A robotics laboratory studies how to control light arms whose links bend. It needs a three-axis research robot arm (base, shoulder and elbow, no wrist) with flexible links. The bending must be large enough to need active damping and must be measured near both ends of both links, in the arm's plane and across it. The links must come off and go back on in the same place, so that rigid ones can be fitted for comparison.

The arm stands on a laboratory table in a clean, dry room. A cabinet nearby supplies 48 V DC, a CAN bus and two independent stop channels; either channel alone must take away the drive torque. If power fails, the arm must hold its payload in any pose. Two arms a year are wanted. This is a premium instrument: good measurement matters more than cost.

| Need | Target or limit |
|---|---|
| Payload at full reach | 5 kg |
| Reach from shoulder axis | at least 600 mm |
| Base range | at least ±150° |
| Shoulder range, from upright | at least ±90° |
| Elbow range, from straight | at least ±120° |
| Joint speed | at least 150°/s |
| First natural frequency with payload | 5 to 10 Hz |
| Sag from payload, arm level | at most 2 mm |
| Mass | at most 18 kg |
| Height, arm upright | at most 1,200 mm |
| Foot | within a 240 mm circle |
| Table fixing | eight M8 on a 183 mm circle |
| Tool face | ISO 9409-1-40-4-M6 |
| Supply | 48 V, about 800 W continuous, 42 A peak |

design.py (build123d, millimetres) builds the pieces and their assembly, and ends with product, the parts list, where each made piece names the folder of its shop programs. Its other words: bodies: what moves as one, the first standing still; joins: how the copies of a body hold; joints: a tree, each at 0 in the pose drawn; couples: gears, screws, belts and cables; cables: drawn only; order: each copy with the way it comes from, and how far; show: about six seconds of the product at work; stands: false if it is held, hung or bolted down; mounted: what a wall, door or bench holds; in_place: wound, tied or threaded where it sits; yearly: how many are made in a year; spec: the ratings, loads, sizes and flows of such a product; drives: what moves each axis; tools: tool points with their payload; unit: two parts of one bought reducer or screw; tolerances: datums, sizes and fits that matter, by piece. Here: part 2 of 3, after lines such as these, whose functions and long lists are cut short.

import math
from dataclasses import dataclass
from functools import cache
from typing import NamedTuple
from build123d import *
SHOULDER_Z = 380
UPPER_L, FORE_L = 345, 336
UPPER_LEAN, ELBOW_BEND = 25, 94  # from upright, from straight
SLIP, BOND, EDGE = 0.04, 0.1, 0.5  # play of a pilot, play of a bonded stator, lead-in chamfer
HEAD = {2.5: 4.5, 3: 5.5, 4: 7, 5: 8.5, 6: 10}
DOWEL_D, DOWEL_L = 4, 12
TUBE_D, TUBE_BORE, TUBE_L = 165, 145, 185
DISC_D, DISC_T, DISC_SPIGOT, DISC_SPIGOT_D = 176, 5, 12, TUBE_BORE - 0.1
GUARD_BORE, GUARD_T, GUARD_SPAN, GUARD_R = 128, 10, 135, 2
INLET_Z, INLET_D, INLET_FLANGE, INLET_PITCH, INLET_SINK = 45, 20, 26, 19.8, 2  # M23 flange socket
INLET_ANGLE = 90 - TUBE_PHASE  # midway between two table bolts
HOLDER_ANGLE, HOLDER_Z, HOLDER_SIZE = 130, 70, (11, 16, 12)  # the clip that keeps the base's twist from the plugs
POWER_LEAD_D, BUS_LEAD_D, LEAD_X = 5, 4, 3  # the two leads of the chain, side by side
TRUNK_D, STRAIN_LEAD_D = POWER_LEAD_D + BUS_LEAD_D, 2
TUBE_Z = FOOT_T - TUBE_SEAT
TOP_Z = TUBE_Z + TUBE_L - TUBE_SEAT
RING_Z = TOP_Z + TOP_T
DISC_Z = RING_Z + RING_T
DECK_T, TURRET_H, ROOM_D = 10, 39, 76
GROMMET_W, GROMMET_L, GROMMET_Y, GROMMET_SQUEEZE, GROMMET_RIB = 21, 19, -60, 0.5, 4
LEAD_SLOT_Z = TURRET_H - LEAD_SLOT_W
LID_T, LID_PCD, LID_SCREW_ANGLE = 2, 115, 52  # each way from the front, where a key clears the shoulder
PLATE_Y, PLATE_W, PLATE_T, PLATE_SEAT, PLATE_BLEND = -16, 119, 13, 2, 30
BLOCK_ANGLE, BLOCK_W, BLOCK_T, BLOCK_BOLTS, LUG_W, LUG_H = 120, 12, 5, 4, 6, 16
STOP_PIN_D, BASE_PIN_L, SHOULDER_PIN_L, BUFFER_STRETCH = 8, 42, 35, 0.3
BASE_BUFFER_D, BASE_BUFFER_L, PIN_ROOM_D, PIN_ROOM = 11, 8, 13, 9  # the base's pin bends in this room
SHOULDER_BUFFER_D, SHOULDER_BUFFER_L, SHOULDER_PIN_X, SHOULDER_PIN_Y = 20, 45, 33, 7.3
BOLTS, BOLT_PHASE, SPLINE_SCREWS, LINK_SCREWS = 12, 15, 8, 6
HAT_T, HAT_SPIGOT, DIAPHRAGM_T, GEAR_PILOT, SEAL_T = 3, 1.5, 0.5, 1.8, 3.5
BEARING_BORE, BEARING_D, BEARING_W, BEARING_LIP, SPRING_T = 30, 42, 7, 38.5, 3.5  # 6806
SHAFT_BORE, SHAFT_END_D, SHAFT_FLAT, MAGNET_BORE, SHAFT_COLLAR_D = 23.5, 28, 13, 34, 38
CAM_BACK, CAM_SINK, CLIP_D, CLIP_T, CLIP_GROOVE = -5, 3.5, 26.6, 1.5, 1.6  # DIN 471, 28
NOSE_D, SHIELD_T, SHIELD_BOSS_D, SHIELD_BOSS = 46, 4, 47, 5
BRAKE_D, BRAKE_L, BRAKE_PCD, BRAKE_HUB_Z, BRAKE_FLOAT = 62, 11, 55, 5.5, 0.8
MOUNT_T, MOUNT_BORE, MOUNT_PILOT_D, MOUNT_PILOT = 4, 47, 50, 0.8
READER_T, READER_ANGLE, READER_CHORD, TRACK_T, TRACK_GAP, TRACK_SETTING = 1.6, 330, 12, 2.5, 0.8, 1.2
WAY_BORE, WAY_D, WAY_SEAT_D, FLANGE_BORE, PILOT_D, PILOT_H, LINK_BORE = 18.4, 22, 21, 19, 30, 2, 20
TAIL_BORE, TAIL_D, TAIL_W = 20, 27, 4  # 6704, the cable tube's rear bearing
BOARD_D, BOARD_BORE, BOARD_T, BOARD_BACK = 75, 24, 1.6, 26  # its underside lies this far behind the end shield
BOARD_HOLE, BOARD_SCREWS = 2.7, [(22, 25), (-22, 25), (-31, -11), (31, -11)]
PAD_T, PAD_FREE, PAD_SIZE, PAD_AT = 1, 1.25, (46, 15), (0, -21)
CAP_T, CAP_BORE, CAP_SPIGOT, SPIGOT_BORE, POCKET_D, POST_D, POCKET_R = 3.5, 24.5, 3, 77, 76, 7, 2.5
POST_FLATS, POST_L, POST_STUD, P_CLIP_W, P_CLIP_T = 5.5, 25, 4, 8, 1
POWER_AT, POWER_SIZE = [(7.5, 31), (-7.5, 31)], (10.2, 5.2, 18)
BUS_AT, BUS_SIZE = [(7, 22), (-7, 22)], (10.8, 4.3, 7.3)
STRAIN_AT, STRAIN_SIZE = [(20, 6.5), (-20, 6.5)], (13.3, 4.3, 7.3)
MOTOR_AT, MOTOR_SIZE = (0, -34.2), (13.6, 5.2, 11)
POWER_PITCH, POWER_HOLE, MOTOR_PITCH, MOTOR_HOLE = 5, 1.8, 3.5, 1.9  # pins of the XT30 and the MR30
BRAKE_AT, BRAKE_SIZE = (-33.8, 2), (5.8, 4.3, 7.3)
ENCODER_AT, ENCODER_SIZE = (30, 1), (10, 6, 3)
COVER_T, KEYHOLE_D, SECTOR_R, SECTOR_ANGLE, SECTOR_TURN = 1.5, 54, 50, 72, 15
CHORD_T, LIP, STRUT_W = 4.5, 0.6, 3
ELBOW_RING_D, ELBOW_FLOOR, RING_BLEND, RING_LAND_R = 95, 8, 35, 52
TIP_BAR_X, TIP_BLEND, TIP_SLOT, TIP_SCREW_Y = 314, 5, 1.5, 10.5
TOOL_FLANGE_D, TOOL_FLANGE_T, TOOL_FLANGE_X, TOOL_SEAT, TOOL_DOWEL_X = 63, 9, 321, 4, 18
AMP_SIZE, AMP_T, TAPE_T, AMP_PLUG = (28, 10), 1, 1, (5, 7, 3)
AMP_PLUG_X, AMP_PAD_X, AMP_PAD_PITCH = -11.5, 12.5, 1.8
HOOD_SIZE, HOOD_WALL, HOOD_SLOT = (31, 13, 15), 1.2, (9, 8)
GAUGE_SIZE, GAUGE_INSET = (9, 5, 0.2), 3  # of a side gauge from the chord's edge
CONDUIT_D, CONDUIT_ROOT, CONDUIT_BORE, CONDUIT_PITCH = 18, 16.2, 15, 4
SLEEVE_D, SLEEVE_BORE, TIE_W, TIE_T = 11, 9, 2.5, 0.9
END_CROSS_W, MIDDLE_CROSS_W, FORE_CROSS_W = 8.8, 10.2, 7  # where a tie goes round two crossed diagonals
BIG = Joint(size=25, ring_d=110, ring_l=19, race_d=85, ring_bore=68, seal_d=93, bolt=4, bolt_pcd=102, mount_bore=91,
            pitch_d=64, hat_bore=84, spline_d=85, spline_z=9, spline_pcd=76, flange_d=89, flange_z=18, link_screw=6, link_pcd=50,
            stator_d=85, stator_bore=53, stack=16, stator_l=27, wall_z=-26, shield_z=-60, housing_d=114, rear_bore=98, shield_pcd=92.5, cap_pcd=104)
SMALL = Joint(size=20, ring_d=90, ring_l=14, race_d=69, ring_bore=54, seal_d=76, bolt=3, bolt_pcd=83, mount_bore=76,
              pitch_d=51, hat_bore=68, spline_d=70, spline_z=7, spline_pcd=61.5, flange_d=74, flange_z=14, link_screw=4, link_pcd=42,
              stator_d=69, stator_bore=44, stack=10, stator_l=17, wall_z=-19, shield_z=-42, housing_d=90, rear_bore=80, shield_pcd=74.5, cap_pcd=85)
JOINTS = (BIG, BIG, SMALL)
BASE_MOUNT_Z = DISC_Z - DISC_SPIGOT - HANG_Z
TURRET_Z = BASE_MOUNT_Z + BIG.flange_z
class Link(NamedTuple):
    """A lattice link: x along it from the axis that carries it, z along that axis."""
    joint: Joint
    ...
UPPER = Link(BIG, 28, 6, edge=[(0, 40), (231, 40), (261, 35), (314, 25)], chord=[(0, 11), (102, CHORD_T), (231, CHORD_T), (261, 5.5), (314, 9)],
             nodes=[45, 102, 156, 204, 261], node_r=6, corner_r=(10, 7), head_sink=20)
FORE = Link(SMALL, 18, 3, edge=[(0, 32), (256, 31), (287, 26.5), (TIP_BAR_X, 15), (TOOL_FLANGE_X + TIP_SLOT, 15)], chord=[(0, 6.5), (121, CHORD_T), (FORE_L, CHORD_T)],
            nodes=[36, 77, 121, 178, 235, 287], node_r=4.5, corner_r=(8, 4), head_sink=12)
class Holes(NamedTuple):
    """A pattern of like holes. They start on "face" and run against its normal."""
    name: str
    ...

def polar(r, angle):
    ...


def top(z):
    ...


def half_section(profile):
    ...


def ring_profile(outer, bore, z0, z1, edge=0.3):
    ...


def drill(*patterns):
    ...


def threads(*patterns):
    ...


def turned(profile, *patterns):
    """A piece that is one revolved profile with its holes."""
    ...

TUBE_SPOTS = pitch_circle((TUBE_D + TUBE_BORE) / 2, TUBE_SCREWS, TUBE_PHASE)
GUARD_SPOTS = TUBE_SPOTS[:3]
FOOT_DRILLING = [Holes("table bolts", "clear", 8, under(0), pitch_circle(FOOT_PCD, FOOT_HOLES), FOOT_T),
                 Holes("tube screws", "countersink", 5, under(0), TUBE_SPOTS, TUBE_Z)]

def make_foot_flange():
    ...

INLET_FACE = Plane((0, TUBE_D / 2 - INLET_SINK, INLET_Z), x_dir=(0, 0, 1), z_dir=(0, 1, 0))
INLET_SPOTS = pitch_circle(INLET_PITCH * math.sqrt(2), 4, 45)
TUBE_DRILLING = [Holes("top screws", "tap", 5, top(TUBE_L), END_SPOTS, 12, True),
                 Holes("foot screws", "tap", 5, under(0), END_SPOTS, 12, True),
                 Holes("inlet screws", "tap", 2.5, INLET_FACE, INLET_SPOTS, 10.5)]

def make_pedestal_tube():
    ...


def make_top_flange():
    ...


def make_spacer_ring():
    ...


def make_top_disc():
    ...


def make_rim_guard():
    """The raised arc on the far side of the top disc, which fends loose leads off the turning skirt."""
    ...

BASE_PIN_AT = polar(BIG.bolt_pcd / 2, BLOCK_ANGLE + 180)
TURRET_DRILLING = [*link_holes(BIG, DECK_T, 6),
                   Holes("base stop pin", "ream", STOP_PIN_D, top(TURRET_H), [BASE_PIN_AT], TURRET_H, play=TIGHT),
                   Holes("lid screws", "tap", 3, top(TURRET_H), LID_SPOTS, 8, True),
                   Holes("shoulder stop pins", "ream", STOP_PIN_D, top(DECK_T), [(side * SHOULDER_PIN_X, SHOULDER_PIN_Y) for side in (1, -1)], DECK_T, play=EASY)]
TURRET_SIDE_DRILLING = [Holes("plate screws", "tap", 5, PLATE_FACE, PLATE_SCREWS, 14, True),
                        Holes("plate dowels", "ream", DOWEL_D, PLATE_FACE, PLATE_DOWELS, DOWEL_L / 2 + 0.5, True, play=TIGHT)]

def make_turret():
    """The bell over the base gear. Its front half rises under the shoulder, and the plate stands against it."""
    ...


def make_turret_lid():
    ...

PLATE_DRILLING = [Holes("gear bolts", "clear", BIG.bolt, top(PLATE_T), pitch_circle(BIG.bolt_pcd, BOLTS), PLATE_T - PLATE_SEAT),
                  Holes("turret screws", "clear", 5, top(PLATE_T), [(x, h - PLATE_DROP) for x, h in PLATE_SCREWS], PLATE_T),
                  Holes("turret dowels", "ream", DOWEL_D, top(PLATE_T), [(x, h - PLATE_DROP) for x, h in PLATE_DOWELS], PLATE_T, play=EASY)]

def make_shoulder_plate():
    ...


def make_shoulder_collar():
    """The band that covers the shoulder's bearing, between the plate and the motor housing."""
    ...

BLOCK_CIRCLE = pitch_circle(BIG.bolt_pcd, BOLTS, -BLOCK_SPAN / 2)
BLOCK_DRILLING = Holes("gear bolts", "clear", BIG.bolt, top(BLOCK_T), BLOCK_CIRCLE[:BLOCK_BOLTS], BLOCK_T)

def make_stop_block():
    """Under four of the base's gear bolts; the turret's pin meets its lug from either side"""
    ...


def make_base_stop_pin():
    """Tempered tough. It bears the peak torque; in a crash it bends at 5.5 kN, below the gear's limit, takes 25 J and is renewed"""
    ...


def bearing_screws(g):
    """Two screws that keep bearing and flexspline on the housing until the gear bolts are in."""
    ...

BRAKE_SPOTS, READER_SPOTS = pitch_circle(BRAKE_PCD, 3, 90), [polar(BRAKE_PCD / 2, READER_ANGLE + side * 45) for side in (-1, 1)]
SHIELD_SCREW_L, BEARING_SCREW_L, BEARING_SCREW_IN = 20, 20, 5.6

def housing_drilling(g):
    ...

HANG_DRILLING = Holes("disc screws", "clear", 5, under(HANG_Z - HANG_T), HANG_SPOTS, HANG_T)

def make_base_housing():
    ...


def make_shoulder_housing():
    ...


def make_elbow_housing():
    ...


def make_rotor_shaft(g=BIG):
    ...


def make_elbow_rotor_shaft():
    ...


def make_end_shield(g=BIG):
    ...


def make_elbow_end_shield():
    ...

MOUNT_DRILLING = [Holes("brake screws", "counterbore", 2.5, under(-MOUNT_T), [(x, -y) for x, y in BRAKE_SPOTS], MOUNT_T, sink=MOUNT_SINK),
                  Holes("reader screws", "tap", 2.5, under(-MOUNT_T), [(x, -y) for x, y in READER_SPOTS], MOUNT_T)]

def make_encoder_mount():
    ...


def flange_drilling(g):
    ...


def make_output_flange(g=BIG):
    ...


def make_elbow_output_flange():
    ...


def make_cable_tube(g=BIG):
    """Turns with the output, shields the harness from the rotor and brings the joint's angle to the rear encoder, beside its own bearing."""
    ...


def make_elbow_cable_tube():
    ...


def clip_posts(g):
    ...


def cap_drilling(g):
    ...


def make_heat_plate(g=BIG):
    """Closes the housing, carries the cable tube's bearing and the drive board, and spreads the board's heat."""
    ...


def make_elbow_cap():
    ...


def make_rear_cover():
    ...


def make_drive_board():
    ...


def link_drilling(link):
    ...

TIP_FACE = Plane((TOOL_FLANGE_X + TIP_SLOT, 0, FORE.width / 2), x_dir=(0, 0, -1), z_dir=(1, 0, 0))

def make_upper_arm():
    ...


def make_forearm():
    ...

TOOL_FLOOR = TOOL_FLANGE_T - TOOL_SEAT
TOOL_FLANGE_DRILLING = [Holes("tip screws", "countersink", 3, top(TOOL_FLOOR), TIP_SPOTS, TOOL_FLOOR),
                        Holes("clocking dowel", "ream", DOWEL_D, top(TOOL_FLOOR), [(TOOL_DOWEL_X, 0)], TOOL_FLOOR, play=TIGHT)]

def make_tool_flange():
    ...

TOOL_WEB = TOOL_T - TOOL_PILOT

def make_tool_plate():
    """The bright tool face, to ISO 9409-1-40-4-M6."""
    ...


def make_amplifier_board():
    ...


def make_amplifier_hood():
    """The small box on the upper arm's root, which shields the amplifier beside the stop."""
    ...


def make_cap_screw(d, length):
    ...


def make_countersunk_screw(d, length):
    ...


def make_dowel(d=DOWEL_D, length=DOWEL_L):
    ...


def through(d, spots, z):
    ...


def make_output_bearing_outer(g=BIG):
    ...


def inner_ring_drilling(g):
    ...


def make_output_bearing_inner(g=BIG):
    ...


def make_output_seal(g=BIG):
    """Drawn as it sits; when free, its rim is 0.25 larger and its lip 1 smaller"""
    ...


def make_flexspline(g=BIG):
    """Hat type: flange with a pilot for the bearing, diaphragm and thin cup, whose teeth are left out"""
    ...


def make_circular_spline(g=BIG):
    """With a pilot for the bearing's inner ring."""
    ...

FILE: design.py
def on_flat(profile, z0, z1):
    """A hub whose bore has the rotor shaft's flat from z0 to z1."""
    with BuildPart() as hub:
        revolve(half_section(profile), Axis.Z)
        with BuildSketch(top(z0)):
            Circle(SHAFT_END_D / 2 + 0.5)
            with Locations((SHAFT_FLAT, 0)):
                Rectangle(5, SHAFT_END_D, align=(Align.MIN, Align.CENTER), mode=Mode.INTERSECT)
        extrude(amount=z1 - z0)
    return hub.part


def make_wave_generator(g=BIG):
    """The cam with its flexible ball bearing, drawn round"""
    d = g.pitch_d - 2
    return on_flat([(SHAFT_END_D, CAM_BACK, 0.3), (36, CAM_BACK, EDGE), (36, EDGE), (d, EDGE, EDGE), (d, g.spline_z, EDGE), (38, g.spline_z), (38, g.clip_z), (SHAFT_END_D, g.clip_z)], CAM_BACK + EDGE, g.clip_z)


def make_circlip():
    with BuildPart() as clip:
        with BuildSketch():
            with Locations((-0.6, 0)):
                Circle(CLIP_D / 2 + 2.6)
            Circle(CLIP_D / 2, mode=Mode.SUBTRACT)
            Rectangle(CLIP_D, 4, align=(Align.MIN, Align.CENTER), mode=Mode.SUBTRACT)
        extrude(amount=CLIP_T)
    return clip.part


def make_stator(g=BIG):
    """Laminations with 18 slots, between their potted end turns."""
    z0, z1, bore, turns = g.stack_z - g.stack, g.stack_z, g.stator_bore, (g.stator_l - g.stack) / 2
    d, coil_d = g.stator_d - BOND, g.stator_d - 4
    with BuildPart() as stator:
        revolve(half_section([(bore, z0), (bore + 2, z0), (bore + 2, z0 - turns, 1), (coil_d, z0 - turns, 1), (coil_d, z0), (d, z0), (d, z1, EDGE),
                              (coil_d, z1), (coil_d, z1 + turns, 1), (bore + 2, z1 + turns, 1), (bore + 2, z1), (bore, z1)]), Axis.Z)
        with BuildSketch(top(z0)):
            with PolarLocations(bore / 2, 18):
                Rectangle(1.6, 2)
        extrude(amount=g.stack, mode=Mode.SUBTRACT)
    return stator.part


def make_rotor(g=BIG):
    """A steel ring with 16 magnets."""
    z0, length, r = g.stack_z - g.stack - 1, g.stack + 2, g.stator_bore / 2 - 0.5
    with BuildPart() as rotor:
        revolve(half_section(ring_profile(2 * r, MAGNET_BORE, z0, z0 + length)), Axis.Z)
        with BuildSketch(top(z0)):
            with PolarLocations(r, 16):
                Rectangle(4, 1)
        extrude(amount=length, mode=Mode.SUBTRACT)
    return rotor.part


ROTOR_BALLS, TAIL_BALLS = (36, 3.6), (23.5, 2)  # pitch circle and diameter


def make_bearing_outer(d, width, balls):
    pcd, ball_d = balls
    with BuildPart() as ring:
        revolve(half_section(ring_profile(d, pcd + 0.6, 0, width)), Axis.Z)
        with Locations((0, 0, width / 2)):
            Torus(pcd / 2, ball_d / 2 + 0.03, mode=Mode.SUBTRACT)
    return ring.part


def make_bearing_inner(bore, width, balls):
    """With its balls drawn as one ring"""
    pcd, ball_d = balls
    with BuildPart() as ring:
        revolve(half_section(ring_profile(pcd - 1, bore, 0, width)), Axis.Z)
        with Locations((0, 0, width / 2)):
            Torus(pcd / 2, ball_d / 2)
    return ring.part


def make_wave_spring():
    """Holds the rotor against the cam's thrust of 130 N, with 145 N at the least."""
    return turned(ring_profile(BEARING_D - 1, 36.5, 0, SPRING_T))


def make_brake():
    """Coil and springs, armature, three spacers and the end plate; z = 0 on the end shield."""
    with BuildPart() as brake:
        revolve(half_section([(SHIELD_BOSS_D, 0, EDGE), (BRAKE_D, 0, 0.3), (BRAKE_D, -7.5), (37, -7.5), (37, -6), (SHIELD_BOSS_D, -6)]), Axis.Z)
        extrude(through(5.5, BRAKE_SPOTS, -7.5), -1.7)
        revolve(half_section([(37, -9.2), (BRAKE_D, -9.2), (BRAKE_D, -BRAKE_L), (MOUNT_PILOT_D, -BRAKE_L, 0.3), (MOUNT_PILOT_D, 1 - BRAKE_L), (37, 1 - BRAKE_L)]), Axis.Z)
        drill(Holes("brake screws", "clear", 2.5, top(0), BRAKE_SPOTS, BRAKE_L))
    return brake.part


def make_brake_disc():
    """Floats on the shaft's flat, so that armature and end plate both grip it."""
    front, back = -BRAKE_HUB_Z - BRAKE_FLOAT, -BRAKE_L + BRAKE_FLOAT
    return on_flat([(SHAFT_END_D, front, 0.3), (35, front), (35, -7.7), (46, -7.7), (46, -9), (35, -9), (35, back), (SHAFT_END_D, back)], back, front - EDGE)


def make_motor_encoder_ring():
    back = -MOUNT_T + TRACK_GAP
    return on_flat(ring_profile(44, SHAFT_END_D, back, 0), back + EDGE, -EDGE)


def make_output_encoder_ring():
    return turned(ring_profile(40, WAY_SEAT_D, -TRACK_T, 0))


READER_PLUG = Rot(0, 0, READER_ANGLE) * Pos(25.5, 0)


def make_encoder_reader():
    """A board with a sensor on each face, and its keyed plug. It slides out sideways from between the rings."""
    with BuildPart() as reader:
        with BuildSketch():
            Circle(BRAKE_D / 2)
            with Locations(Rot(0, 0, READER_ANGLE) * Pos(READER_CHORD, 0)):
                Rectangle(BRAKE_D, BRAKE_D, align=(Align.MIN, Align.CENTER), mode=Mode.INTERSECT)
        extrude(amount=READER_T)
        drill(Holes("reader screws", "clear", 2.5, top(READER_T), READER_SPOTS, READER_T))
        with Locations(READER_PLUG):
            Box(6, 9, 3, align=(Align.CENTER, Align.CENTER, Align.MAX))
    return reader.part


def make_thermal_pad():
    with BuildPart() as pad:
        with BuildSketch():
            RectangleRounded(*PAD_SIZE, 2)
        extrude(amount=PAD_FREE)
    return pad.part


def make_connector(size):
    """A board socket and its plug, drawn as one block that is keyed by two cut corners"""
    with BuildPart() as plug:
        Box(*size, align=(Align.CENTER, Align.CENTER, Align.MIN))
        chamfer(plug.edges().filter_by(Axis.Z).group_by(Axis.X)[-1], min(size[:2]) / 5)
    return plug.part


def make_inlet():
    with BuildPart() as socket:
        with BuildSketch():
            RectangleRounded(INLET_FLANGE, INLET_FLANGE, 3)
        extrude(amount=3)
        revolve(half_section([(0, -18), (INLET_D - 0.5, -18, 1), (INLET_D - 0.5, 0), (23, 0), (23, 16, 1), (INLET_D, 16), (INLET_D, 6), (0, 6)]), Axis.Z)
        with Locations((INLET_D / 2 - 0.5, 0, 10)):
            Box(2, 2, 8)
        drill(Holes("screws", "clear", 2.5, top(3), INLET_SPOTS, 3))
    return socket.part


def make_cable_bush():
    """Lines the base's output flange and the deck, on which z = 0 lies"""
    end, outer = -DECK_T + 0.2, FLANGE_BORE - 0.2
    return turned([(outer - 1.6, end, 0.3), (outer, end, 0.3), (outer, 0), (LINK_BORE + 6, 0), (LINK_BORE + 6, 1, 0.3), (outer - 1.6, 1, EDGE)])


def lead_holes(slit):
    """The two leads' holes along x, each with its slit toward +y."""
    for x, d in ((-LEAD_X, POWER_LEAD_D), (LEAD_X, BUS_LEAD_D)):
        with Locations((x, 0)):
            Circle(d / 2, mode=Mode.SUBTRACT)
            Rectangle(slit * d, GROMMET_W, align=(Align.CENTER, Align.MIN), mode=Mode.SUBTRACT)


def make_grommet():
    """Closes the turret's slot and grips both leads. The lid squeezes it and holds its rib; without the lid it slides outward"""
    with BuildPart() as grommet:
        with BuildSketch():
            Rectangle(GROMMET_W, GROMMET_W)
            lead_holes(0.05)
        extrude(amount=GROMMET_L)
        with Locations((0, GROMMET_W / 2 - GROMMET_SQUEEZE, GROMMET_L / 2)):
            Cylinder(GROMMET_RIB / 2, GROMMET_W, rotation=(0, 90, 0))
    return grommet.part


def make_cable_clip():
    """The leads snap in from +y; its back follows the pedestal's bore"""
    depth, width, height = HOLDER_SIZE
    with BuildPart() as clip:
        with BuildSketch():
            Rectangle(width, depth)
            with Locations((0, (TUBE_BORE - depth) / 2)):
                Circle(TUBE_BORE / 2, mode=Mode.INTERSECT)
            lead_holes(0.6)
        extrude(amount=height)
    return clip.part


def make_clip_post():
    """A hexagon spacer with a stud below and a tapped hole above"""
    with BuildPart() as post:
        with BuildSketch():
            RegularPolygon(POST_FLATS / 2, 6, major_radius=False)
        extrude(amount=POST_L)
        Cylinder(1.5, POST_STUD, align=(Align.CENTER, Align.CENTER, Align.MAX))
        drill(POST_DRILLING)
    return post.part


POST_DRILLING = Holes("clip screw", "tap", 3, top(POST_L), [(0, 0)], 7, True)


def clip_eye(d):
    """Middle of a P-clip's eye, from its screw."""
    return HEAD[3] / 2 + 0.5 + P_CLIP_T + d / 2, 0, P_CLIP_T + d / 2


def make_p_clip(d):
    """The screw through its two tails draws it round leads that run along y"""
    x, _, z = clip_eye(d)
    with BuildPart() as clip:
        with BuildSketch(Plane.XZ):
            with Locations((-P_CLIP_W / 2, 0)):
                Rectangle(x + P_CLIP_W / 2, 2 * P_CLIP_T, align=Align.MIN)
            with Locations((x, z)):
                Circle(z)
                Circle(d / 2, mode=Mode.SUBTRACT)
        extrude(amount=P_CLIP_W / 2, both=True)
        drill(Holes("clip screw", "clear", 3, top(2 * P_CLIP_T), [(0, 0)], 2 * P_CLIP_T))
    return clip.part


def make_buffer(d, length):
    """A sleeve that is stretched over a stop pin"""
    return turned(ring_profile(d, STOP_PIN_D - BUFFER_STRETCH, 0, length))


def make_patch(size):
    with BuildPart() as patch:
        Box(*size, align=(Align.CENTER, Align.CENTER, Align.MIN))
    return patch.part


# Ways of the conduit and the sleeves, on their links: corners and bend radius
CONDUIT_Z = UPPER.width - UPPER.channel + CONDUIT_D / 2
CONDUIT_WAY = [(-27, 13, -261), (0, 0, -168), (0, 0, 70), (43, -9, 70), (51, 0, CONDUIT_Z), (284, 0, CONDUIT_Z), (302, -38, 76)]
CONDUIT_BEND, SLIT_Z, SLIT_SIZE = 24, -148, (12, 22)
UPPER_SLEEVE_Y, UPPER_SLEEVE_Z = UPPER.hub_r - CHORD_T - SLEEVE_D / 2, UPPER.width - UPPER.channel + SLEEVE_D / 2
UPPER_SLEEVE_WAY = [(62, 23, UPPER_SLEEVE_Z), (112, UPPER_SLEEVE_Y, UPPER_SLEEVE_Z), (228, UPPER_SLEEVE_Y, UPPER_SLEEVE_Z)]
FORE_SLEEVE_Z = FORE.width - FORE.channel + SLEEVE_D / 2
FORE_SLEEVE_WAY = [(-3, 0, 8), (-3, 0, FORE.width + 8), (40, 0, FORE.width + 8), (72, 0, FORE_SLEEVE_Z), (216, 0, FORE_SLEEVE_Z), (243, -12, FORE_SLEEVE_Z)]
SLEEVE_BEND = 12


def bent(corners, radius):
    with BuildLine() as line:
        FilletPolyline(*corners, radius=radius)
    return line.wire()


def across(path, k):
    way = path.tangent_at(k)
    return Plane(path.position_at(k), x_dir=Vector(0, 1, 0) - way * way.Y, z_dir=way)


def make_conduit():
    """Slit corrugated conduit: through the shoulder's hollow shaft and behind the upper arm's web to the elbow."""
    path = bent(CONDUIT_WAY, CONDUIT_BEND)
    steps = 2 * round(path.length / CONDUIT_PITCH)
    ribs = [Face(Wire.make_circle((CONDUIT_ROOT if k % 2 else CONDUIT_D) / 2, across(path, k / steps))) for k in range(steps + 1)]
    with BuildPart() as conduit:
        loft(ribs, ruled=True, clean=False)
        sweep(Face(Wire.make_circle(CONDUIT_BORE / 2, across(path, 0))), path, clean=False, mode=Mode.SUBTRACT)
        with BuildSketch(Plane.YZ):  # the slit, held open where the leads go in
            with Locations((0, SLIT_Z)):
                SlotOverall(SLIT_SIZE[1], SLIT_SIZE[0], rotation=90)
        extrude(amount=-CONDUIT_D, clean=False, mode=Mode.SUBTRACT)
    return conduit.part


def make_sleeve(corners):
    path = bent(corners, SLEEVE_BEND)
    with BuildPart() as sleeve:
        with BuildSketch(across(path, 0)):
            Circle(SLEEVE_D / 2)
            Circle(SLEEVE_BORE / 2, mode=Mode.SUBTRACT)
        sweep(path=path)
    return sleeve.part


def make_tie(d, at, y0, y1, z0, z1):
    """A cable tie round a hose of diameter d at (y, z) and the link's section y0 to y1, z0 to z1."""
    with BuildSketch() as inside:
        with Locations(at):
            Circle(d / 2)
        Polygon((y0, z0), (y1, z0), (y1, z1), (y0, z1), align=None)
        make_hull()
    with BuildPart() as tie:
        with BuildSketch(Plane.YZ):
            add(inside.sketch)
            offset(amount=TIE_T)
            with Locations((at[0], max(at[1] + d / 2, z1) + 1.5)):  # its head
                Rectangle(4, 3)
            add(inside.sketch, mode=Mode.SUBTRACT)
        extrude(amount=TIE_W / 2, both=True)
    return tie.part


# ================================================================ places
TUBE_AT = Pos(0, 0, TUBE_Z) * Rot(0, 0, INLET_ANGLE - 90)
INLET_AT = TUBE_AT * INLET_FACE.location
PLATE_AT = Plane((0, PLATE_Y, SHOULDER_Z), x_dir=(-1, 0, 0), z_dir=(0, 1, 0)).location
TURRET_AT = Pos(0, 0, TURRET_Z)
SHOULDER_AXIS = PLATE_AT * Pos(0, 0, PLATE_SEAT)
UPPER_AT = SHOULDER_AXIS * Rot(0, 0, 90 - UPPER_LEAN) * Pos(0, 0, BIG.flange_z)
ELBOW_AXIS = UPPER_AT * Pos(UPPER_L, 0, ELBOW_FLOOR) * Rot(180, 0, 0)
FORE_AT = ELBOW_AXIS * Rot(0, 0, ELBOW_BEND) * Pos(0, 0, SMALL.flange_z)
TOOL_AT = FORE_AT * TIP_FACE.location * Pos(0, 0, -TIP_SLOT)
LINK_AT = (TURRET_AT, UPPER_AT, FORE_AT)
FIXED = (Pos(0, 0, BASE_MOUNT_Z), SHOULDER_AXIS * Rot(0, 0, -SECTOR_TURN), ELBOW_AXIS * Rot(0, 0, 180 + BOLT_PHASE))  # housing of each joint
OUTPUT = tuple(at * Pos(0, 0, -g.flange_z) for at, g in zip(LINK_AT, JOINTS))
SHIELD = tuple(at * Pos(0, 0, g.shield_z) for at, g in zip(FIXED, JOINTS))
CAP = tuple(at * Pos(0, 0, g.cap_z) for at, g in zip(FIXED, JOINTS))
BOARD = tuple(at * Pos(0, 0, g.board_z) for at, g in zip(FIXED, JOINTS))
READER = tuple(at * Pos(0, 0, g.reader_z) for at, g in zip(FIXED, JOINTS))
ROTOR_BEARINGS = [at * Pos(0, 0, z) for at, g in zip(FIXED, JOINTS) for z in (g.wall_z + 0.5, g.shield_z + 3 - BEARING_W)]
FLIP = Rot(0, 180, 0)
BLOCK_AT = FIXED[0] * Rot(0, 0, BLOCK_ANGLE)
BASE_BOLTS = [BLOCK_AT * Pos(x, y) for x, y in BLOCK_CIRCLE[BLOCK_BOLTS:]]  # the others hold the stop block
BASE_PIN = TURRET_AT * Pos(*BASE_PIN_AT, -BASE_BUFFER_L)
SHOULDER_PINS = [TURRET_AT * Pos(x, y) for x, y in TURRET_DRILLING[4].spots]
POSTS = [CAP[j] * Plane((*at, -CAP_T), x_dir=polar(1, turn), z_dir=(0, 0, -1)).location for j in (1, 2) for at, turn in clip_posts(JOINTS[j])]
P_CLIPS = [at * Pos(0, 0, POST_L) for at in POSTS]
GROMMET_AT = TURRET_AT * Plane((0, GROMMET_Y + GROMMET_L, LEAD_SLOT_Z + GROMMET_W / 2), x_dir=(1, 0, 0), z_dir=(0, -1, 0)).location
HOLDER_AT = Rot(0, 0, HOLDER_ANGLE + 90) * Pos(0, (HOLDER_SIZE[0] - TUBE_BORE) / 2, HOLDER_Z)


def heads(at, holes, lift=0):
    """Where the screws or pins of a pattern sit."""
    return [at * place * Pos(0, 0, lift - holes.sink) for place in holes.places]


def on_chord(link, x, side, way=1, off=0):
    """On the outer face of a chord, so far off its middle, with z out of it and x along it."""
    along = Vector(1, side * (link.height(x + 0.5) - link.height(x - 0.5))).normalized()
    return Plane((x, side * link.height(x), link.width / 2 + off), x_dir=along * way, z_dir=Vector(-along.Y, along.X) * side).location


class Station(NamedTuple):
    """Two half bridges and their amplifier. Gauges on the middles of opposite chords read the bending in the arm's plane;
    gauges at both edges of one chord read the sideways bending and the twist"""
    body: str
    link: Link
    at: Location
    x: float
    side: int
    amplifier: Location
    diagonal: tuple  # node, crossing and node by which the far gauge's leads cross over

    @property
    def gauges(self):
        edge = self.link.width / 2 - GAUGE_INSET
        return [self.at * on_chord(self.link, self.x, side * self.side, off=off) for side, off in ((-1, 0), (1, 0), (1, edge), (1, -edge))]


# The first amplifier lies toward the chord's far edge, clear of the buffer
STATIONS = [Station("upper arm", UPPER, UPPER_AT, 82, 1, on_chord(UPPER, 44, 1, off=(UPPER.width - HOOD_SIZE[1]) / 2), (UPPER.nodes[1], UPPER.crossings[0], UPPER.nodes[1])),
            Station("upper arm", UPPER, UPPER_AT, 275, 1, on_chord(UPPER, 212, 1), (UPPER.nodes[4], UPPER.crossings[3], UPPER.nodes[3])),
            Station("forearm", FORE, FORE_AT, 62, -1, on_chord(FORE, 96, -1, -1), (FORE.nodes[0], FORE.crossings[0], FORE.nodes[1])),
            Station("forearm", FORE, FORE_AT, 303, -1, Pos(268, -14, FORE.width - FORE.channel), (FORE.nodes[5], FORE.crossings[4], None))]
AMPLIFIERS = [s.at * s.amplifier * Pos(0, 0, TAPE_T) for s in STATIONS]
GAUGES = [at for s in STATIONS for at in s.gauges]

if __name__ == "__main__":
    cap_screw, countersunk = cache(make_cap_screw), cache(make_countersunk_screw)
    dowel, shaft, shield, flange, cable_tube = make_dowel(), make_rotor_shaft(), make_end_shield(), make_output_flange(), make_cable_tube()
    heat_plate, rear_cover, mount, drive_board, amplifier = make_heat_plate(), make_rear_cover(), make_encoder_mount(), make_drive_board(), make_amplifier_board()
    outer_ring, inner_ring, seal, stator, rotor = make_output_bearing_outer(), make_output_bearing_inner(), make_output_seal(), make_stator(), make_rotor()
    flexspline, circular_spline, wave_generator = make_flexspline(), make_circular_spline(), make_wave_generator()
    bearing_outer, bearing_inner = make_bearing_outer(BEARING_D, BEARING_W, ROTOR_BALLS), make_bearing_inner(BEARING_BORE, BEARING_W, ROTOR_BALLS)
    tail_outer, tail_inner = make_bearing_outer(TAIL_D, TAIL_W, TAIL_BALLS), make_bearing_inner(TAIL_BORE, TAIL_W, TAIL_BALLS)
    wave_spring, circlip, clip_post, lead_clip = make_wave_spring(), make_circlip(), make_clip_post(), make_p_clip(TRUNK_D)
    brake, brake_disc, motor_ring, output_ring, reader, pad = make_brake(), make_brake_disc(), make_motor_encoder_ring(), make_output_encoder_ring(), make_encoder_reader(), make_thermal_pad()
    shoulder_pin, shoulder_buffer = make_dowel(STOP_PIN_D, SHOULDER_PIN_L), make_buffer(SHOULDER_BUFFER_D, SHOULDER_BUFFER_L)
    connector, gauge, tape = cache(make_connector), make_patch(GAUGE_SIZE), make_patch((*AMP_SIZE, TAPE_T))
    conduit_tie, middle_tie = (make_tie(CONDUIT_D, (0, CONDUIT_Z), -w / 2, w / 2, UPPER.channel, UPPER.channel + UPPER.web) for w in (END_CROSS_W, MIDDLE_CROSS_W))
    chord_tie = make_tie(SLEEVE_D, (UPPER_SLEEVE_Y, UPPER_SLEEVE_Z), UPPER.hub_r - CHORD_T, UPPER.hub_r, 0, UPPER.width)
    web_tie = make_tie(SLEEVE_D, (0, FORE_SLEEVE_Z), -FORE_CROSS_W / 2, FORE_CROSS_W / 2, FORE.channel, FORE.channel + FORE.web)
    assembly = Compound(children=[
        Pos() * make_foot_flange(),  # Foot flange-1
        TUBE_AT * make_pedestal_tube(),  # Pedestal tube-1
        Pos(0, 0, TOP_Z) * make_top_flange(),  # Top flange-1
        Pos(0, 0, RING_Z) * make_spacer_ring(),  # Spacer ring-1
        Pos(0, 0, DISC_Z) * make_top_disc(),  # Top disc-1
        Pos(0, 0, DISC_Z + DISC_T) * make_rim_guard(),  # Rim guard-1
        INLET_AT * make_inlet(),  # Inlet socket-1
        *[at * cap_screw(2.5, 10) for at in heads(TUBE_AT, TUBE_DRILLING[2], 3)],  # Inlet screw
        HOLDER_AT * make_cable_clip(),  # Cable clip-1
        *[at * countersunk(5, 16) for at in heads(Pos(), FOOT_DRILLING[1])],  # Foot screw
        *[Pos(x, y, DISC_Z + DISC_T) * countersunk(5, 30) for x, y in TUBE_SPOTS if (x, y) not in GUARD_SPOTS],  # Disc screw
        *[Pos(x, y, DISC_Z + DISC_T + GUARD_T) * countersunk(5, 40) for x, y in GUARD_SPOTS],  # Guard screw
        *[at * cap_screw(5, 14) for at in heads(FIXED[0], HANG_DRILLING)],  # Housing screw
        TURRET_AT * make_turret(),  # Turret-1
        TURRET_AT * Pos(0, 0, TURRET_H) * make_turret_lid(),  # Turret lid-1
        *[at * cap_screw(3, 8) for at in heads(TURRET_AT, TURRET_DRILLING[3], LID_T)],  # Lid screw
        *[at * cap_screw(6, 12) for at in heads(TURRET_AT, TURRET_DRILLING[0])],  # Turret screw, thread lock
        TURRET_AT * Pos(0, 0, DECK_T) * make_cable_bush(),  # Cable bush-1
        GROMMET_AT * make_grommet(),  # Grommet-1
        BASE_PIN * make_base_stop_pin(),  # Base stop pin-1
        BASE_PIN * make_buffer(BASE_BUFFER_D, BASE_BUFFER_L),  # Base buffer-1
        PLATE_AT * make_shoulder_plate(),  # Shoulder plate-1
        *[at * cap_screw(5, 25) for at in heads(PLATE_AT, PLATE_DRILLING[1])],  # Plate screw
        *[at * dowel for at in heads(TURRET_AT, TURRET_SIDE_DRILLING[1], -DOWEL_L / 2)],  # Plate dowel
        FIXED[1] * make_shoulder_collar(),  # Shoulder collar-1
        *[at * shoulder_pin for at in SHOULDER_PINS],  # Shoulder stop pin
        *[at * Pos(0, 0, DECK_T) * shoulder_buffer for at in SHOULDER_PINS],  # Shoulder buffer

        BLOCK_AT * make_stop_block(),  # Stop block-1
        *[at * cap_screw(4, 35) for at in heads(BLOCK_AT, BLOCK_DRILLING)],  # Stop block bolt
        *[at * cap_screw(4, 30) for at in BASE_BOLTS],  # Base gear bolt
        *[at * cap_screw(4, 40) for at in heads(PLATE_AT, PLATE_DRILLING[0])],  # Shoulder gear bolt
        *[at * cap_screw(3, 30) for at in heads(UPPER_AT, link_drilling(UPPER)[2])],  # Elbow gear bolt
        FIXED[0] * make_base_housing(),  # Base housing-1
        FIXED[1] * make_shoulder_housing(),  # Shoulder housing-1
        FIXED[2] * make_elbow_housing(),  # Elbow housing-1
        *[at * outer_ring for at in FIXED[:2]],  # Output bearing outer ring
        *[at * inner_ring for at in OUTPUT[:2]],  # Output bearing inner ring
        *[at * seal for at in FIXED[:2]],  # Output seal
        *[at * flexspline for at in FIXED[:2]],  # Flexspline
        *[at * circular_spline for at in OUTPUT[:2]],  # Circular spline
        *[at * wave_generator for at in FIXED[:2]],  # Wave generator
        *[at * stator for at in FIXED[:2]],  # Stator
        *[at * rotor for at in FIXED[:2]],  # Rotor
        *[at * shaft for at in FIXED[:2]],  # Rotor shaft
        *[at * shield for at in SHIELD[:2]],  # End shield
        *[at * flange for at in OUTPUT[:2]],  # Output flange
        *[at * cable_tube for at in OUTPUT[:2]],  # Cable tube
        *[at * cap_screw(4, 20) for out in OUTPUT[:2] for at in heads(out, flange_drilling(BIG)[0])],  # Spline screw
        *[at * heat_plate for at in CAP[:2]],  # Heat plate
        *[at * Pos(0, 0, -CAP_T - COVER_T) * rear_cover for at in CAP[:2]],  # Rear cover
        *[at * cap_screw(2.5, 10) for cap in CAP[:2] for at in heads(cap, cap_drilling(BIG)[1], COVER_T)],  # Cover screw
        FIXED[2] * make_output_bearing_outer(SMALL),  # Elbow output bearing outer ring-1
        OUTPUT[2] * make_output_bearing_inner(SMALL),  # Elbow output bearing inner ring-1
        FIXED[2] * make_output_seal(SMALL),  # Elbow output seal-1
        FIXED[2] * make_flexspline(SMALL),  # Elbow flexspline-1
        OUTPUT[2] * make_circular_spline(SMALL),  # Elbow circular spline-1
        FIXED[2] * make_wave_generator(SMALL),  # Elbow wave generator-1
        FIXED[2] * make_stator(SMALL),  # Elbow stator-1
        FIXED[2] * make_rotor(SMALL),  # Elbow rotor-1
        FIXED[2] * make_elbow_rotor_shaft(),  # Elbow rotor shaft-1
        SHIELD[2] * make_elbow_end_shield(),  # Elbow end shield-1
        OUTPUT[2] * make_elbow_output_flange(),  # Elbow output flange-1
        OUTPUT[2] * make_elbow_cable_tube(),  # Elbow cable tube-1
        *[at * cap_screw(3, 16) for at in heads(OUTPUT[2], flange_drilling(SMALL)[0])],  # Elbow spline screw
        CAP[2] * make_elbow_cap(),  # Elbow cap-1
        *[at * cap_screw(2.5, 10) for at in heads(CAP[2], cap_drilling(SMALL)[1])],  # Elbow cover screw
        *[at * bearing_outer for at in ROTOR_BEARINGS],  # Rotor bearing outer ring
        *[at * bearing_inner for at in ROTOR_BEARINGS],  # Rotor bearing inner ring
        *[at * Pos(0, 0, BEARING_W) * wave_spring for at in ROTOR_BEARINGS[::2]],  # Wave spring
        *[at * Pos(0, 0, g.clip_z) * circlip for at, g in zip(FIXED, JOINTS)],  # Circlip
        *[at * cap_screw(2.5, SHIELD_SCREW_L) for fixed, g in zip(FIXED, JOINTS) for at in heads(fixed, housing_drilling(g)[1])],  # Shield screw
        *[at * cap_screw(2.5, BEARING_SCREW_L) for fixed, g in zip(FIXED, JOINTS) for at in heads(fixed, bearing_screws(g))],  # Bearing screw
        *[at * Pos(0, 0, -TAIL_W) * tail_outer for at in CAP],  # Tube bearing outer ring
        *[at * Pos(0, 0, -TAIL_W) * tail_inner for at in CAP],  # Tube bearing inner ring
        *[at * brake for at in SHIELD],  # Brake
        *[at * brake_disc for at in SHIELD],  # Brake disc
        *[at * Pos(0, 0, -BRAKE_L) * mount for at in SHIELD],  # Encoder mount
        *[at * cap_screw(2.5, 16) for face in SHIELD for at in heads(face * Pos(0, 0, -BRAKE_L), MOUNT_DRILLING[0])],  # Brake screw
        *[at * Pos(0, 0, -BRAKE_L) * motor_ring for at in SHIELD],  # Motor encoder ring
        *[at * reader for at in READER],  # Encoder reader
        *[at * Pos(x, y) * FLIP * cap_screw(2.5, 5) for at in READER for x, y in READER_SPOTS],  # Reader screw
        *[at * Pos(0, 0, -TRACK_GAP) * output_ring for at in READER],  # Output encoder ring
        *[at * Pos(-g.link_pcd / 2, 0, -DOWEL_L / 2) * dowel for at, g in zip(LINK_AT, JOINTS)],  # Flange dowel
        *[at * drive_board for at in BOARD],  # Drive board
        *[at * Pos(x, y, BOARD_T) * cap_screw(2.5, 5) for at in BOARD for x, y in BOARD_SCREWS],  # Board screw
        *[at * Pos(*PAD_AT) * pad for at in CAP],  # Thermal pad
        *[at * Pos(*spot) * FLIP * connector(POWER_SIZE) for at in BOARD for spot in POWER_AT],  # Power connector
        *[at * Pos(*spot) * FLIP * connector(BUS_SIZE) for at in BOARD for spot in BUS_AT],  # Bus connector
        *[at * Pos(*spot) * FLIP * Rot(0, 0, 90) * connector(STRAIN_SIZE) for at in BOARD for spot in STRAIN_AT],  # Strain connector
        *[at * Pos(*MOTOR_AT, BOARD_T) * connector(MOTOR_SIZE) for at in BOARD],  # Motor connector
        *[at * Pos(*BRAKE_AT, BOARD_T) * Rot(0, 0, 90) * connector(BRAKE_SIZE) for at in BOARD],  # Brake connector
        *[at * Pos(*ENCODER_AT, BOARD_T) * connector(ENCODER_SIZE) for at in BOARD],  # Encoder connector
        *[at * clip_post for at in POSTS],  # Clip post
        *[at * lead_clip for at in P_CLIPS[:2]],  # Lead clip
        P_CLIPS[2] * make_p_clip(2 * STRAIN_LEAD_D),  # Strain lead clip-1
        *[at * Pos(0, 0, 2 * P_CLIP_T) * cap_screw(3, 8) for at in P_CLIPS],  # Clip screw
        UPPER_AT * make_upper_arm(),  # Upper arm-1
        *[at * cap_screw(6, 16) for at in heads(UPPER_AT, link_drilling(UPPER)[0])],  # Upper arm screw
        FORE_AT * make_forearm(),  # Forearm-1
        *[at * cap_screw(4, 12) for at in heads(FORE_AT, link_drilling(FORE)[0])],  # Forearm screw
        TOOL_AT * make_tool_flange(),  # Tool flange-1
        *[at * countersunk(3, 8) for at in heads(TOOL_AT, TOOL_FLANGE_DRILLING[0])],  # Tip screw
        TOOL_AT * Pos(TOOL_DOWEL_X, 0) * dowel,  # Tool dowel-1
        TOOL_AT * Pos(0, 0, TOOL_FLOOR) * make_tool_plate(),  # Tool plate-1
        TOOL_AT * Pos(0, 0, TOOL_FLOOR + TOOL_WEB) * countersunk(6, 20),  # Tool screw-1
        *[at * gauge for at in GAUGES],  # Strain gauge
        *[at * Pos(0, 0, -TAPE_T) * tape for at in AMPLIFIERS],  # Amplifier tape
        *[at * amplifier for at in AMPLIFIERS[:3]],  # Amplifier board
        AMPLIFIERS[3] * amplifier,  # Tip amplifier board-1
        *[at * Pos(AMP_PLUG_X, 0, AMP_T) * connector(AMP_PLUG) for at in AMPLIFIERS],  # Amplifier connector
        UPPER_AT * STATIONS[0].amplifier * make_amplifier_hood(),  # Amplifier hood-1
        UPPER_AT * make_conduit(),  # Conduit-1
        UPPER_AT * make_sleeve(UPPER_SLEEVE_WAY),  # Upper arm sleeve-1
        FORE_AT * make_sleeve(FORE_SLEEVE_WAY),  # Forearm sleeve-1
        *[UPPER_AT * Pos(x, 0) * conduit_tie for x in UPPER.crossings[::3]],  # Conduit tie
        *[UPPER_AT * Pos(x, 0) * middle_tie for x in UPPER.crossings[1:3]],  # Middle conduit tie
        *[UPPER_AT * Pos(x, 0) * chord_tie for x in UPPER.crossings[1:3]],  # Chord tie
        *[FORE_AT * Pos(x, 0) * web_tie for x in FORE.crossings[2:4]],  # Web tie
    ])


# ================================================================ the product
BODIES, AXES = ("base", "turret", "upper arm", "forearm"), ("base", "shoulder", "elbow")
HOUSINGS = ("Base housing-1", "Shoulder housing-1", "Elbow housing-1")
GEAR_BOLTS = (("Base gear bolt", len(BASE_BOLTS)), ("Shoulder gear bolt", BOLTS), ("Elbow gear bolt", BOLTS))
TIES = {"Conduit tie": ("Conduit-1", "Upper arm-1"), "Middle conduit tie": ("Conduit-1", "Upper arm-1"),
        "Chord tie": ("Upper arm sleeve-1", "Upper arm-1"), "Web tie": ("Forearm sleeve-1", "Forearm-1")}
BLACK, STEEL, BRIGHT = "#151515 anodised", "blackened steel", "aluminium"


def point(at, *xyz):
    return (at * Pos(*xyz)).position


def axis_of(at, sign=1):
    return list((point(at, 0, 0, 1) - at.position) * sign)


def every(name, count, j=0):
    """The j-th set of so many copies."""
    return [f"{name}-{j * count + k + 1}" for k in range(count)]


def one(name, j):
    return f"{name}-{j + 1}"


def sized(name, j, count=1):
    """Copies in joint j of a piece that the elbow has one size down."""
    return every(name, count, j) if j < 2 else every("Elbow " + name.lower(), count)


def cap_of(j):
    return one("Heat plate", j) if j < 2 else "Elbow cap-1"


def connectors(j):
    return [*every("Power connector", 2, j), *every("Bus connector", 2, j), *every("Strain connector", 2, j)], [one(n + " connector", j) for n in ("Motor", "Brake", "Encoder")]


def clips(j):
    """Post, P-clip and screw of each strain relief on a joint's cap."""
    return [(one("Clip post", k), one("Lead clip", k) if k < 2 else "Strain lead clip-1", one("Clip screw", k)) for k in ((), (0,), (1, 2))[j]]


def housing_side(j):
    outside, inside = connectors(j)
    return [HOUSINGS[j], cap_of(j), *outside, *inside, *(c for clip in clips(j) for c in clip), *every(*GEAR_BOLTS[j]), *sized("Cover screw", j, 4), *([one("Rear cover", j)] if j < 2 else []),
            *(c for n in ("Output bearing outer ring", "Output seal", "Flexspline", "Stator", "End shield") for c in sized(n, j)),
            *(one(n, j) for n in ("Wave spring", "Brake", "Encoder mount", "Encoder reader", "Drive board", "Thermal pad", "Tube bearing outer ring")),
            *(c for n, count in (("Rotor bearing outer ring", 2), ("Shield screw", 3), ("Bearing screw", 2), ("Brake screw", 3), ("Reader screw", 2), ("Board screw", 4)) for c in every(n, count, j))]


def output_side(j):
    return [*(c for n in ("Output bearing inner ring", "Circular spline", "Output flange", "Cable tube") for c in sized(n, j)), *sized("Spline screw", j, SPLINE_SCREWS),
            one("Output encoder ring", j), one("Flange dowel", j), one("Tube bearing inner ring", j)]


def rotor_side(j):
    return [*(c for n in ("Rotor shaft", "Rotor", "Wave generator") for c in sized(n, j)), *every("Rotor bearing inner ring", 2, j), *(one(n, j) for n in ("Circlip", "Brake disc", "Motor encoder ring"))]


def amplifier_of(k):
    return one("Amplifier board", k) if k < 3 else "Tip amplifier board-1"


def station_copies(k):
    return [*every("Strain gauge", 4, k), one("Amplifier tape", k), amplifier_of(k), one("Amplifier connector", k)]


def joint_joins(j):
    """Stator, magnet ring and cable tube are bonded for good, the tube while its rear bearing centres it. The encoder rings sit on plain seats,
    set to their gap with a feeler gauge, in a retaining compound that hand tools free."""
    shaft, tube, flange = (sized(n, j)[0] for n in ("Rotor shaft", "Cable tube", "Output flange"))
    return [[*sized("Stator", j), HOUSINGS[j], "glue"], [*sized("Rotor", j), shaft, "glue"], [one("Motor encoder ring", j), shaft, "glue"], [one("Circlip", j), shaft, "snap"],
            *([ring, shaft, "press"] for ring in every("Rotor bearing inner ring", 2, j)), [*sized("Output seal", j), *sized("Output bearing outer ring", j), "press"],
            [tube, flange, "glue"], [one("Output encoder ring", j), tube, "glue"], [one("Flange dowel", j), flange, "press"], [one("Thermal pad", j), cap_of(j), "glue"],
            [one("Tube bearing outer ring", j), cap_of(j), "press"],
            *([c, one("Drive board", j), "solder"] for side in connectors(j) for c in side)]


def station_joins(k):
    link = "Upper arm-1" if k < 2 else "Forearm-1"
    return [*([g, link, "glue"] for g in every("Strain gauge", 4, k)), [one("Amplifier tape", k), link, "glue"], [amplifier_of(k), one("Amplifier tape", k), "glue"],
            [one("Amplifier connector", k), amplifier_of(k), "solder"]]


def put(copies, way=None, travel=60):
    return {"put": [copies] if isinstance(copies, str) else copies, **({"from": way, "travel": travel} if way else {})}


def joint_steps(j):
    """Builds one joint as a unit: motor and its encoder from the rear, gear from the front, then output encoder and drive.
    The gear's screws are tightened while the rotor turns slowly, so that the cam centres the mesh; its run-out is then checked to 0.03."""
    front, rear, name = axis_of(FIXED[j]), axis_of(FIXED[j], -1), AXES[j]
    outside, inside = connectors(j)
    bearings = list(zip(every("Rotor bearing outer ring", 2, j), every("Rotor bearing inner ring", 2, j)))
    groups = {"rotor": [put(sized("Rotor shaft", j)), put(sized("Rotor", j), rear), put(list(bearings[0]), front), put(list(bearings[1]), rear)],
              "bearing": [put(sized("Output bearing outer ring", j) + sized("Output bearing inner ring", j)), put(sized("Output seal", j), front)],
              "output": [put(sized("Output flange", j)), put(sized("Cable tube", j), rear), put(one("Flange dowel", j), front)],
              "board": [put(one("Drive board", j)), put(outside, rear), put(inside, front)],
              "drive": [put(cap_of(j)), put([one("Tube bearing outer ring", j), one("Tube bearing inner ring", j)], front), put(one("Thermal pad", j), front),
                        put(f"@{name} board", front), put(every("Board screw", 4, j), front)],
              "joint": [put(HOUSINGS[j]), put(sized("Stator", j), rear, 90), put(one("Wave spring", j), rear, 90), put(f"@{name} rotor", rear, 130),
                        put(sized("End shield", j), rear), put(every("Shield screw", 3, j), front), put([one("Brake", j), one("Brake disc", j)], rear),
                        put(one("Encoder mount", j), rear), put(every("Brake screw", 3, j), rear), put(one("Motor encoder ring", j), rear),
                        put(one("Encoder reader", j), rear), put(every("Reader screw", 2, j), rear),
                        put(sized("Flexspline", j), front), put(f"@{name} bearing", front), put(every("Bearing screw", 2, j), front),
                        put(sized("Circular spline", j), front), put(sized("Wave generator", j), front),
                        put(one("Circlip", j), front, 20), put(f"@{name} output", front, 140), put(sized("Spline screw", j, SPLINE_SCREWS), front),
                        put(one("Output encoder ring", j), rear), put(f"@{name} drive", rear), *([put(one("Rear cover", j), rear)] if j < 2 else []), put(sized("Cover screw", j, 4), rear),
                        *(put(c, rear) for clip in clips(j) for c in clip)]}
    return [{"group": f"{name} {group}", "steps": steps} for group, steps in groups.items()]


def station_steps(k):
    """Bonds one gauge station on its link."""
    out = axis_of(AMPLIFIERS[k])
    return [*(put(g, axis_of(at), 10) for g, at in zip(every("Strain gauge", 4, k), STATIONS[k].gauges)), put(one("Amplifier tape", k), out, 20), put(f"@amplifier {k + 1}", out, 20)]


def cable(d, finish, *runs):
    """A lead along corners, with bends of four diameters where there is room. Each run is (body, place, corner, corner, ...).
    A lead of several cores is drawn as one round bundle"""
    spots = [(body, point(at, *corner)) for body, at, *corners in runs for corner in corners]
    legs = [b[1] - a[1] for a, b in zip(spots, spots[1:])]
    need = [0, *(4 * d * math.tan(math.radians(a.get_angle(b)) / 2) for a, b in zip(legs, legs[1:])), 0]
    room = [min(1, leg.length / (a + b + 0.01)) for leg, a, b in zip(legs, need, need[1:])]
    through = [(*spots[0], legs[0])]
    for k, (body, at) in enumerate(spots[1:-1], 1):
        cut, before, after = need[k] * min(room[k - 1:k + 1]), legs[k - 1].normalized(), legs[k].normalized()
        through += [(body, at - before * cut, before), (body, at + after * cut, after)]
    through.append((*spots[-1], legs[-1]))
    through = [p for p, q in zip(through, through[1:]) if (q[1] - p[1]).length > 0.5] + through[-1:]
    return {"d": d, "finish": finish, "through": [[body, [round(v, 2) for v in at], [round(v, 3) for v in way.normalized()]] for body, at, way in through]}


def plug(spot, size, out=0):
    """Where a lead leaves a plug on the underside of a drive board, or so far out from there."""
    return (*spot, -size[2] - out)


def helix(r, first, last, z0, z1):
    """Corners of a loop round a joint's axis, from one angle to another."""
    count = round(abs(last - first) / 24)
    return [(*polar(r, first + (last - first) * k / count), z0 + (z1 - z0) * k / count) for k in range(count + 1)]


def coil(*loop):
    """A service loop that sags round the shoulder's axis, on the shoulder plate."""
    return [(1.35 * x - 4, y - 6, z) for x, y, z in helix(*loop)]


def in_clip(body, k, eye_d, off, *ys):
    """A straight run through the eye of a P-clip, so far off its middle."""
    x, _, z = clip_eye(eye_d)
    return body, P_CLIPS[k], *((x + off, y, z) for y in ys)


def over_plug(body, j, spot, size, eye_d):
    """From the height of a P-clip's eye down into a plug."""
    return body, BOARD[j], (*spot, -PAD_T - CAP_T - POST_L - clip_eye(eye_d)[2]), plug(spot, size)


def trunk(d, finish, spots, size, side, loop_r, loop_z):
    """The power lead (side -1) or the bus lead (side 1), from the inlet through the three drives. Power for shoulder and elbow passes the base's drive by."""
    rise, x, off = point(BOARD[0], *plug(spots[0], size)), LEAD_X * side, side * (TRUNK_D - d) / 2
    low, slot_z, far = 28 - 4 * side, GROMMET_AT.position.Z, loop_z - BIG.board_z - PLATE_SEAT
    onward = ([("base", BOARD[0], plug(spots[1], size), (*spots[1], -38)), ("base", HOLDER_AT, (x, 0, 30))] if side > 0 else
              [("base", INLET_AT, (0, -6, -18), (0, -9, -38), (75, -9, -38)), ("base", HOLDER_AT, (x, 0, 55))])
    in_conduit = [(a, b - 2.8 * side, c) for a, b, c in [(0, 0, SLIT_Z - 4), *CONDUIT_WAY[2:]]]
    past_end = Vector(CONDUIT_WAY[-1]) + (Vector(CONDUIT_WAY[-1]) - Vector(CONDUIT_WAY[-2])).normalized() * 14 + Vector(2.5 * side, -2 * side)
    body, board, over, end = over_plug("turret", 1, spots[0], size, TRUNK_D)
    return [cable(d, finish, ("base", INLET_AT, (-5 * side, 0, -18)), ("base", Pos(), (rise.X, rise.Y, TUBE_Z + INLET_Z - 5 * side), tuple(rise))),
            cable(d, finish, *onward, ("base", HOLDER_AT, (x, 0, low - HOLDER_Z)), ("base", Pos(), (x, -3, low)),
                  ("turret", Pos(), (x, -3, slot_z), (x, -90 + x, slot_z)), ("turret", PLATE_AT, (-22, -62 + x, loop_z + 10), *coil(loop_r, 195, -130, loop_z + 8, loop_z - 2)),
                  ("turret", BOARD[1], (*spots[1], far - 6), plug(spots[1], size))),
            cable(d, finish, (body, board, end, over), in_clip("turret", 0, TRUNK_D, off, 6, -loop_r + 8),
                  ("upper arm", UPPER_AT, (-loop_r - 2, -2.8 * side, SLIT_Z - 4), *in_conduit[:-1], tuple(past_end), (past_end.X, past_end.Y, ELBOW_FLOOR - SMALL.board_z - over[2])),
                  in_clip("upper arm", 1, TRUNK_D, off, -8, 10), over_plug("upper arm", 2, spots[side > 0], size, TRUNK_D))]


def joint_leads(j):
    """Motor phases, brake coil and encoders, each to its plug on the drive board. Their loops let the drive be drawn out and unplugged."""
    g, board, face = JOINTS[j], (BODIES[j], BOARD[j]), BOARD_T
    winding_z = g.wall_z - 1 - g.stator_l - g.board_z
    phases = [cable(1.8, f"{colour} rubber", (*board, (3 * k, -31.5, winding_z), (3 * k, -33, 21 + 2 * k), *helix(36.5, -60, 240, 21 + 2 * k, 20.5 + 2 * k),
                                              (MOTOR_PITCH * k, MOTOR_AT[1] - 1, 20.5 + 2 * k), (MOTOR_PITCH * k, MOTOR_AT[1], face + MOTOR_SIZE[2])))
              for k, colour in zip((-1, 0, 1), ("red", "black", "yellow"))]
    return [*phases, cable(1.2, "blue rubber", (*board, (*polar(BRAKE_D / 2, 70), BOARD_BACK - 2), *helix(33.2, 90, 177, BOARD_BACK - 2, 16), (*BRAKE_AT, face + BRAKE_SIZE[2]))),
            cable(1.5, "grey rubber", (BODIES[j], READER[j] * READER_PLUG, (3, 0, -1.5), (10.5, 0, -1.5)),
                  (*board, *helix(36, -8, 42, 12, 16), (27, 24, 5.5), (ENCODER_AT[0], 10, face + 2.5), (ENCODER_AT[0], ENCODER_AT[1] + 3, face + 1.5)))]


def gauge_leads(k):
    """From the four gauges to the amplifier's pads; the far one's lie along a diagonal."""
    s, hooded, on_web = STATIONS[k], k == 0, k == 3
    to_pad = [(s.body, AMPLIFIERS[k], *[(AMP_PAD_X + 6, y, AMP_T + 3.5)] * hooded, (AMP_PAD_X, y, AMP_T + 3.5 + 4 * on_web), (AMP_PAD_X, y, AMP_T))
              for y in (n * AMP_PAD_PITCH for n in (2, 1, -2, -1))]
    lift = [(s.body, at, (0, 0, GAUGE_SIZE[2]), (0, 0, 3)) for at in s.gauges]
    z, (x0, crossing, x1) = s.link.width + 2 if on_web else -1.5, s.diagonal
    beside = lambda x, side, out: (x, side * s.side * (s.link.height(x) + out), z)
    ways = [[(s.body, s.at, beside(s.x, -1, 3), beside(x0, -1, -CHORD_T), (crossing, 0, z), *([] if on_web else [beside(x1, 1, -CHORD_T), beside(x1 + 6, 1, 4)]))],
            *([(s.body, s.at, beside(s.x + shift, 1, 3))] * on_web for shift in (-6, -2, -10))]
    return [cable(0.8, "black rubber", start, *way, end) for start, way, end in zip(lift, ways, to_pad)]


def strain_leads():
    """Each link's two amplifiers have four poles each of one plug on the elbow's drive board. The forearm's leads twist in the elbow, and are clipped behind it."""
    d, eye_d = STRAIN_LEAD_D, 2 * STRAIN_LEAD_D
    out = [(s.body, at, (AMP_PLUG_X - AMP_PLUG[0] / 2, 0, AMP_T + 1.5), (AMP_PLUG_X - 10, 0, AMP_T + 1.5)) for s, at in zip(STATIONS, AMPLIFIERS)]
    poles = [[(x, y + dy) for dy in (2.5, -2.5)] for x, y in STRAIN_AT]
    home = [("upper arm", BOARD[2], plug(spot, STRAIN_SIZE, 14), plug(spot, STRAIN_SIZE)) for spot in poles[0]]
    clipped = [[("upper arm", BOARD[2], (*bore, over_plug("upper arm", 2, spot, STRAIN_SIZE, eye_d)[2][2])), in_clip("upper arm", 2, eye_d, 16 - off, 15 - 3 * off),
                in_clip("upper arm", 2, eye_d, off, 15 - 3 * off, -6), over_plug("upper arm", 2, spot, STRAIN_SIZE, eye_d)] for spot, bore, off in zip(poles[1], ((-3, 1.5), (0, -3)), (d / 2, -d / 2))]
    upper, fore, u, f = ("upper arm", UPPER_AT), ("forearm", FORE_AT), UPPER.width, FORE.width
    top_z = ELBOW_FLOOR - SMALL.board_z + STRAIN_SIZE[2] + 14
    return [cable(d, "black rubber", out[0], (*upper, (20, 44, u + 8), (45, 21, u + 3), *UPPER_SLEEVE_WAY[:-1], (240, UPPER_SLEEVE_Y, UPPER_SLEEVE_Z), (262, 22, u + 5), (296, 22, u + 10), (296, 22, top_z)), home[0]),
            cable(d, "black rubber", out[1], (*upper, (192, 45, u + 8), (262, 27, u + 10), (294, 18, u + 12), (294, 18, top_z)), home[1]),
            cable(d, "black rubber", out[2], (*fore, (117, -34, f + 6), (50, -24, f + 5), (0, -7.5, f + 9), (0, -7.5, 8), (0, -3, -15)), *clipped[0]),
            cable(d, "black rubber", out[3], (*fore, *FORE_SLEEVE_WAY[-2:0:-1], (-3, 0, -15)), *clipped[1])]


def made(folder, material="aluminium 6061-T6", finish=BLACK):
    return {"folder": folder, "material": material, "finish": finish}


def bought(name, material, grams, finish=None, **more):
    return {"bought": name, "material": material, "grams": grams, "finish": finish or material, **more}


def screw(name, finish=STEEL):
    return {"bought": name, "finish": finish}


def joint_units(g, grams, motor):
    gear, bearing = f"strain wave gear set size {g.size} 100:1, hat type", f"crossed roller bearing {g.ring_bore}x{g.ring_d}x{g.ring_l}"
    units = [("Output bearing outer ring", bearing, "bearing steel 100Cr6", STEEL, {}),
             ("Output bearing inner ring", bearing, "bearing steel 100Cr6", "steel", {"threads": threads(inner_ring_drilling(g))}),
             ("Flexspline", gear, "alloy steel 42CrMo4", STEEL, {}), ("Circular spline", gear, "ductile iron", STEEL, {}), ("Wave generator", gear, "bearing steel 100Cr6", "steel", {}),
             ("Output seal", f"radial shaft seal {g.race_d}x{g.seal_d}x{SEAL_T} NBR", "rubber NBR", "black rubber", {}),
             ("Stator", f"frameless BLDC motor {motor}", "electrical steel M270-35A", "copper", {}), ("Rotor", f"frameless BLDC motor {motor}", "steel", "steel", {})]
    return {(name if g is BIG else "Elbow " + name.lower()): bought(unit, material, mass, finish, **more) for (name, unit, material, finish, more), mass in zip(units, grams)}


def fit(d, z, size, **more):
    """A round feature that is held to an ISO band, by a point on its axis."""
    return {"at": [0, 0, z], "d": d, "size": size, **more}


def dowel_fits(holes, zone=0.02):
    return [{"at": list(point(place, 0, 0, -holes.depth / 2)), "d": holes.finished_d, "size": "H7", "position": zone} for place in holes.places]


def level(r, z):
    """A face that is held closely to the first datum, by a point on it."""
    return {"at": [r, 0, z], "place": 0.05}


def limits(features, *datums):
    """Each datum is a point (radius, z): first on the face that seats, then on the register."""
    return {"general": "ISO 2768-mK", "features": features, **({"datums": [[r, 0, z] for r, z in datums]} if datums else {})}
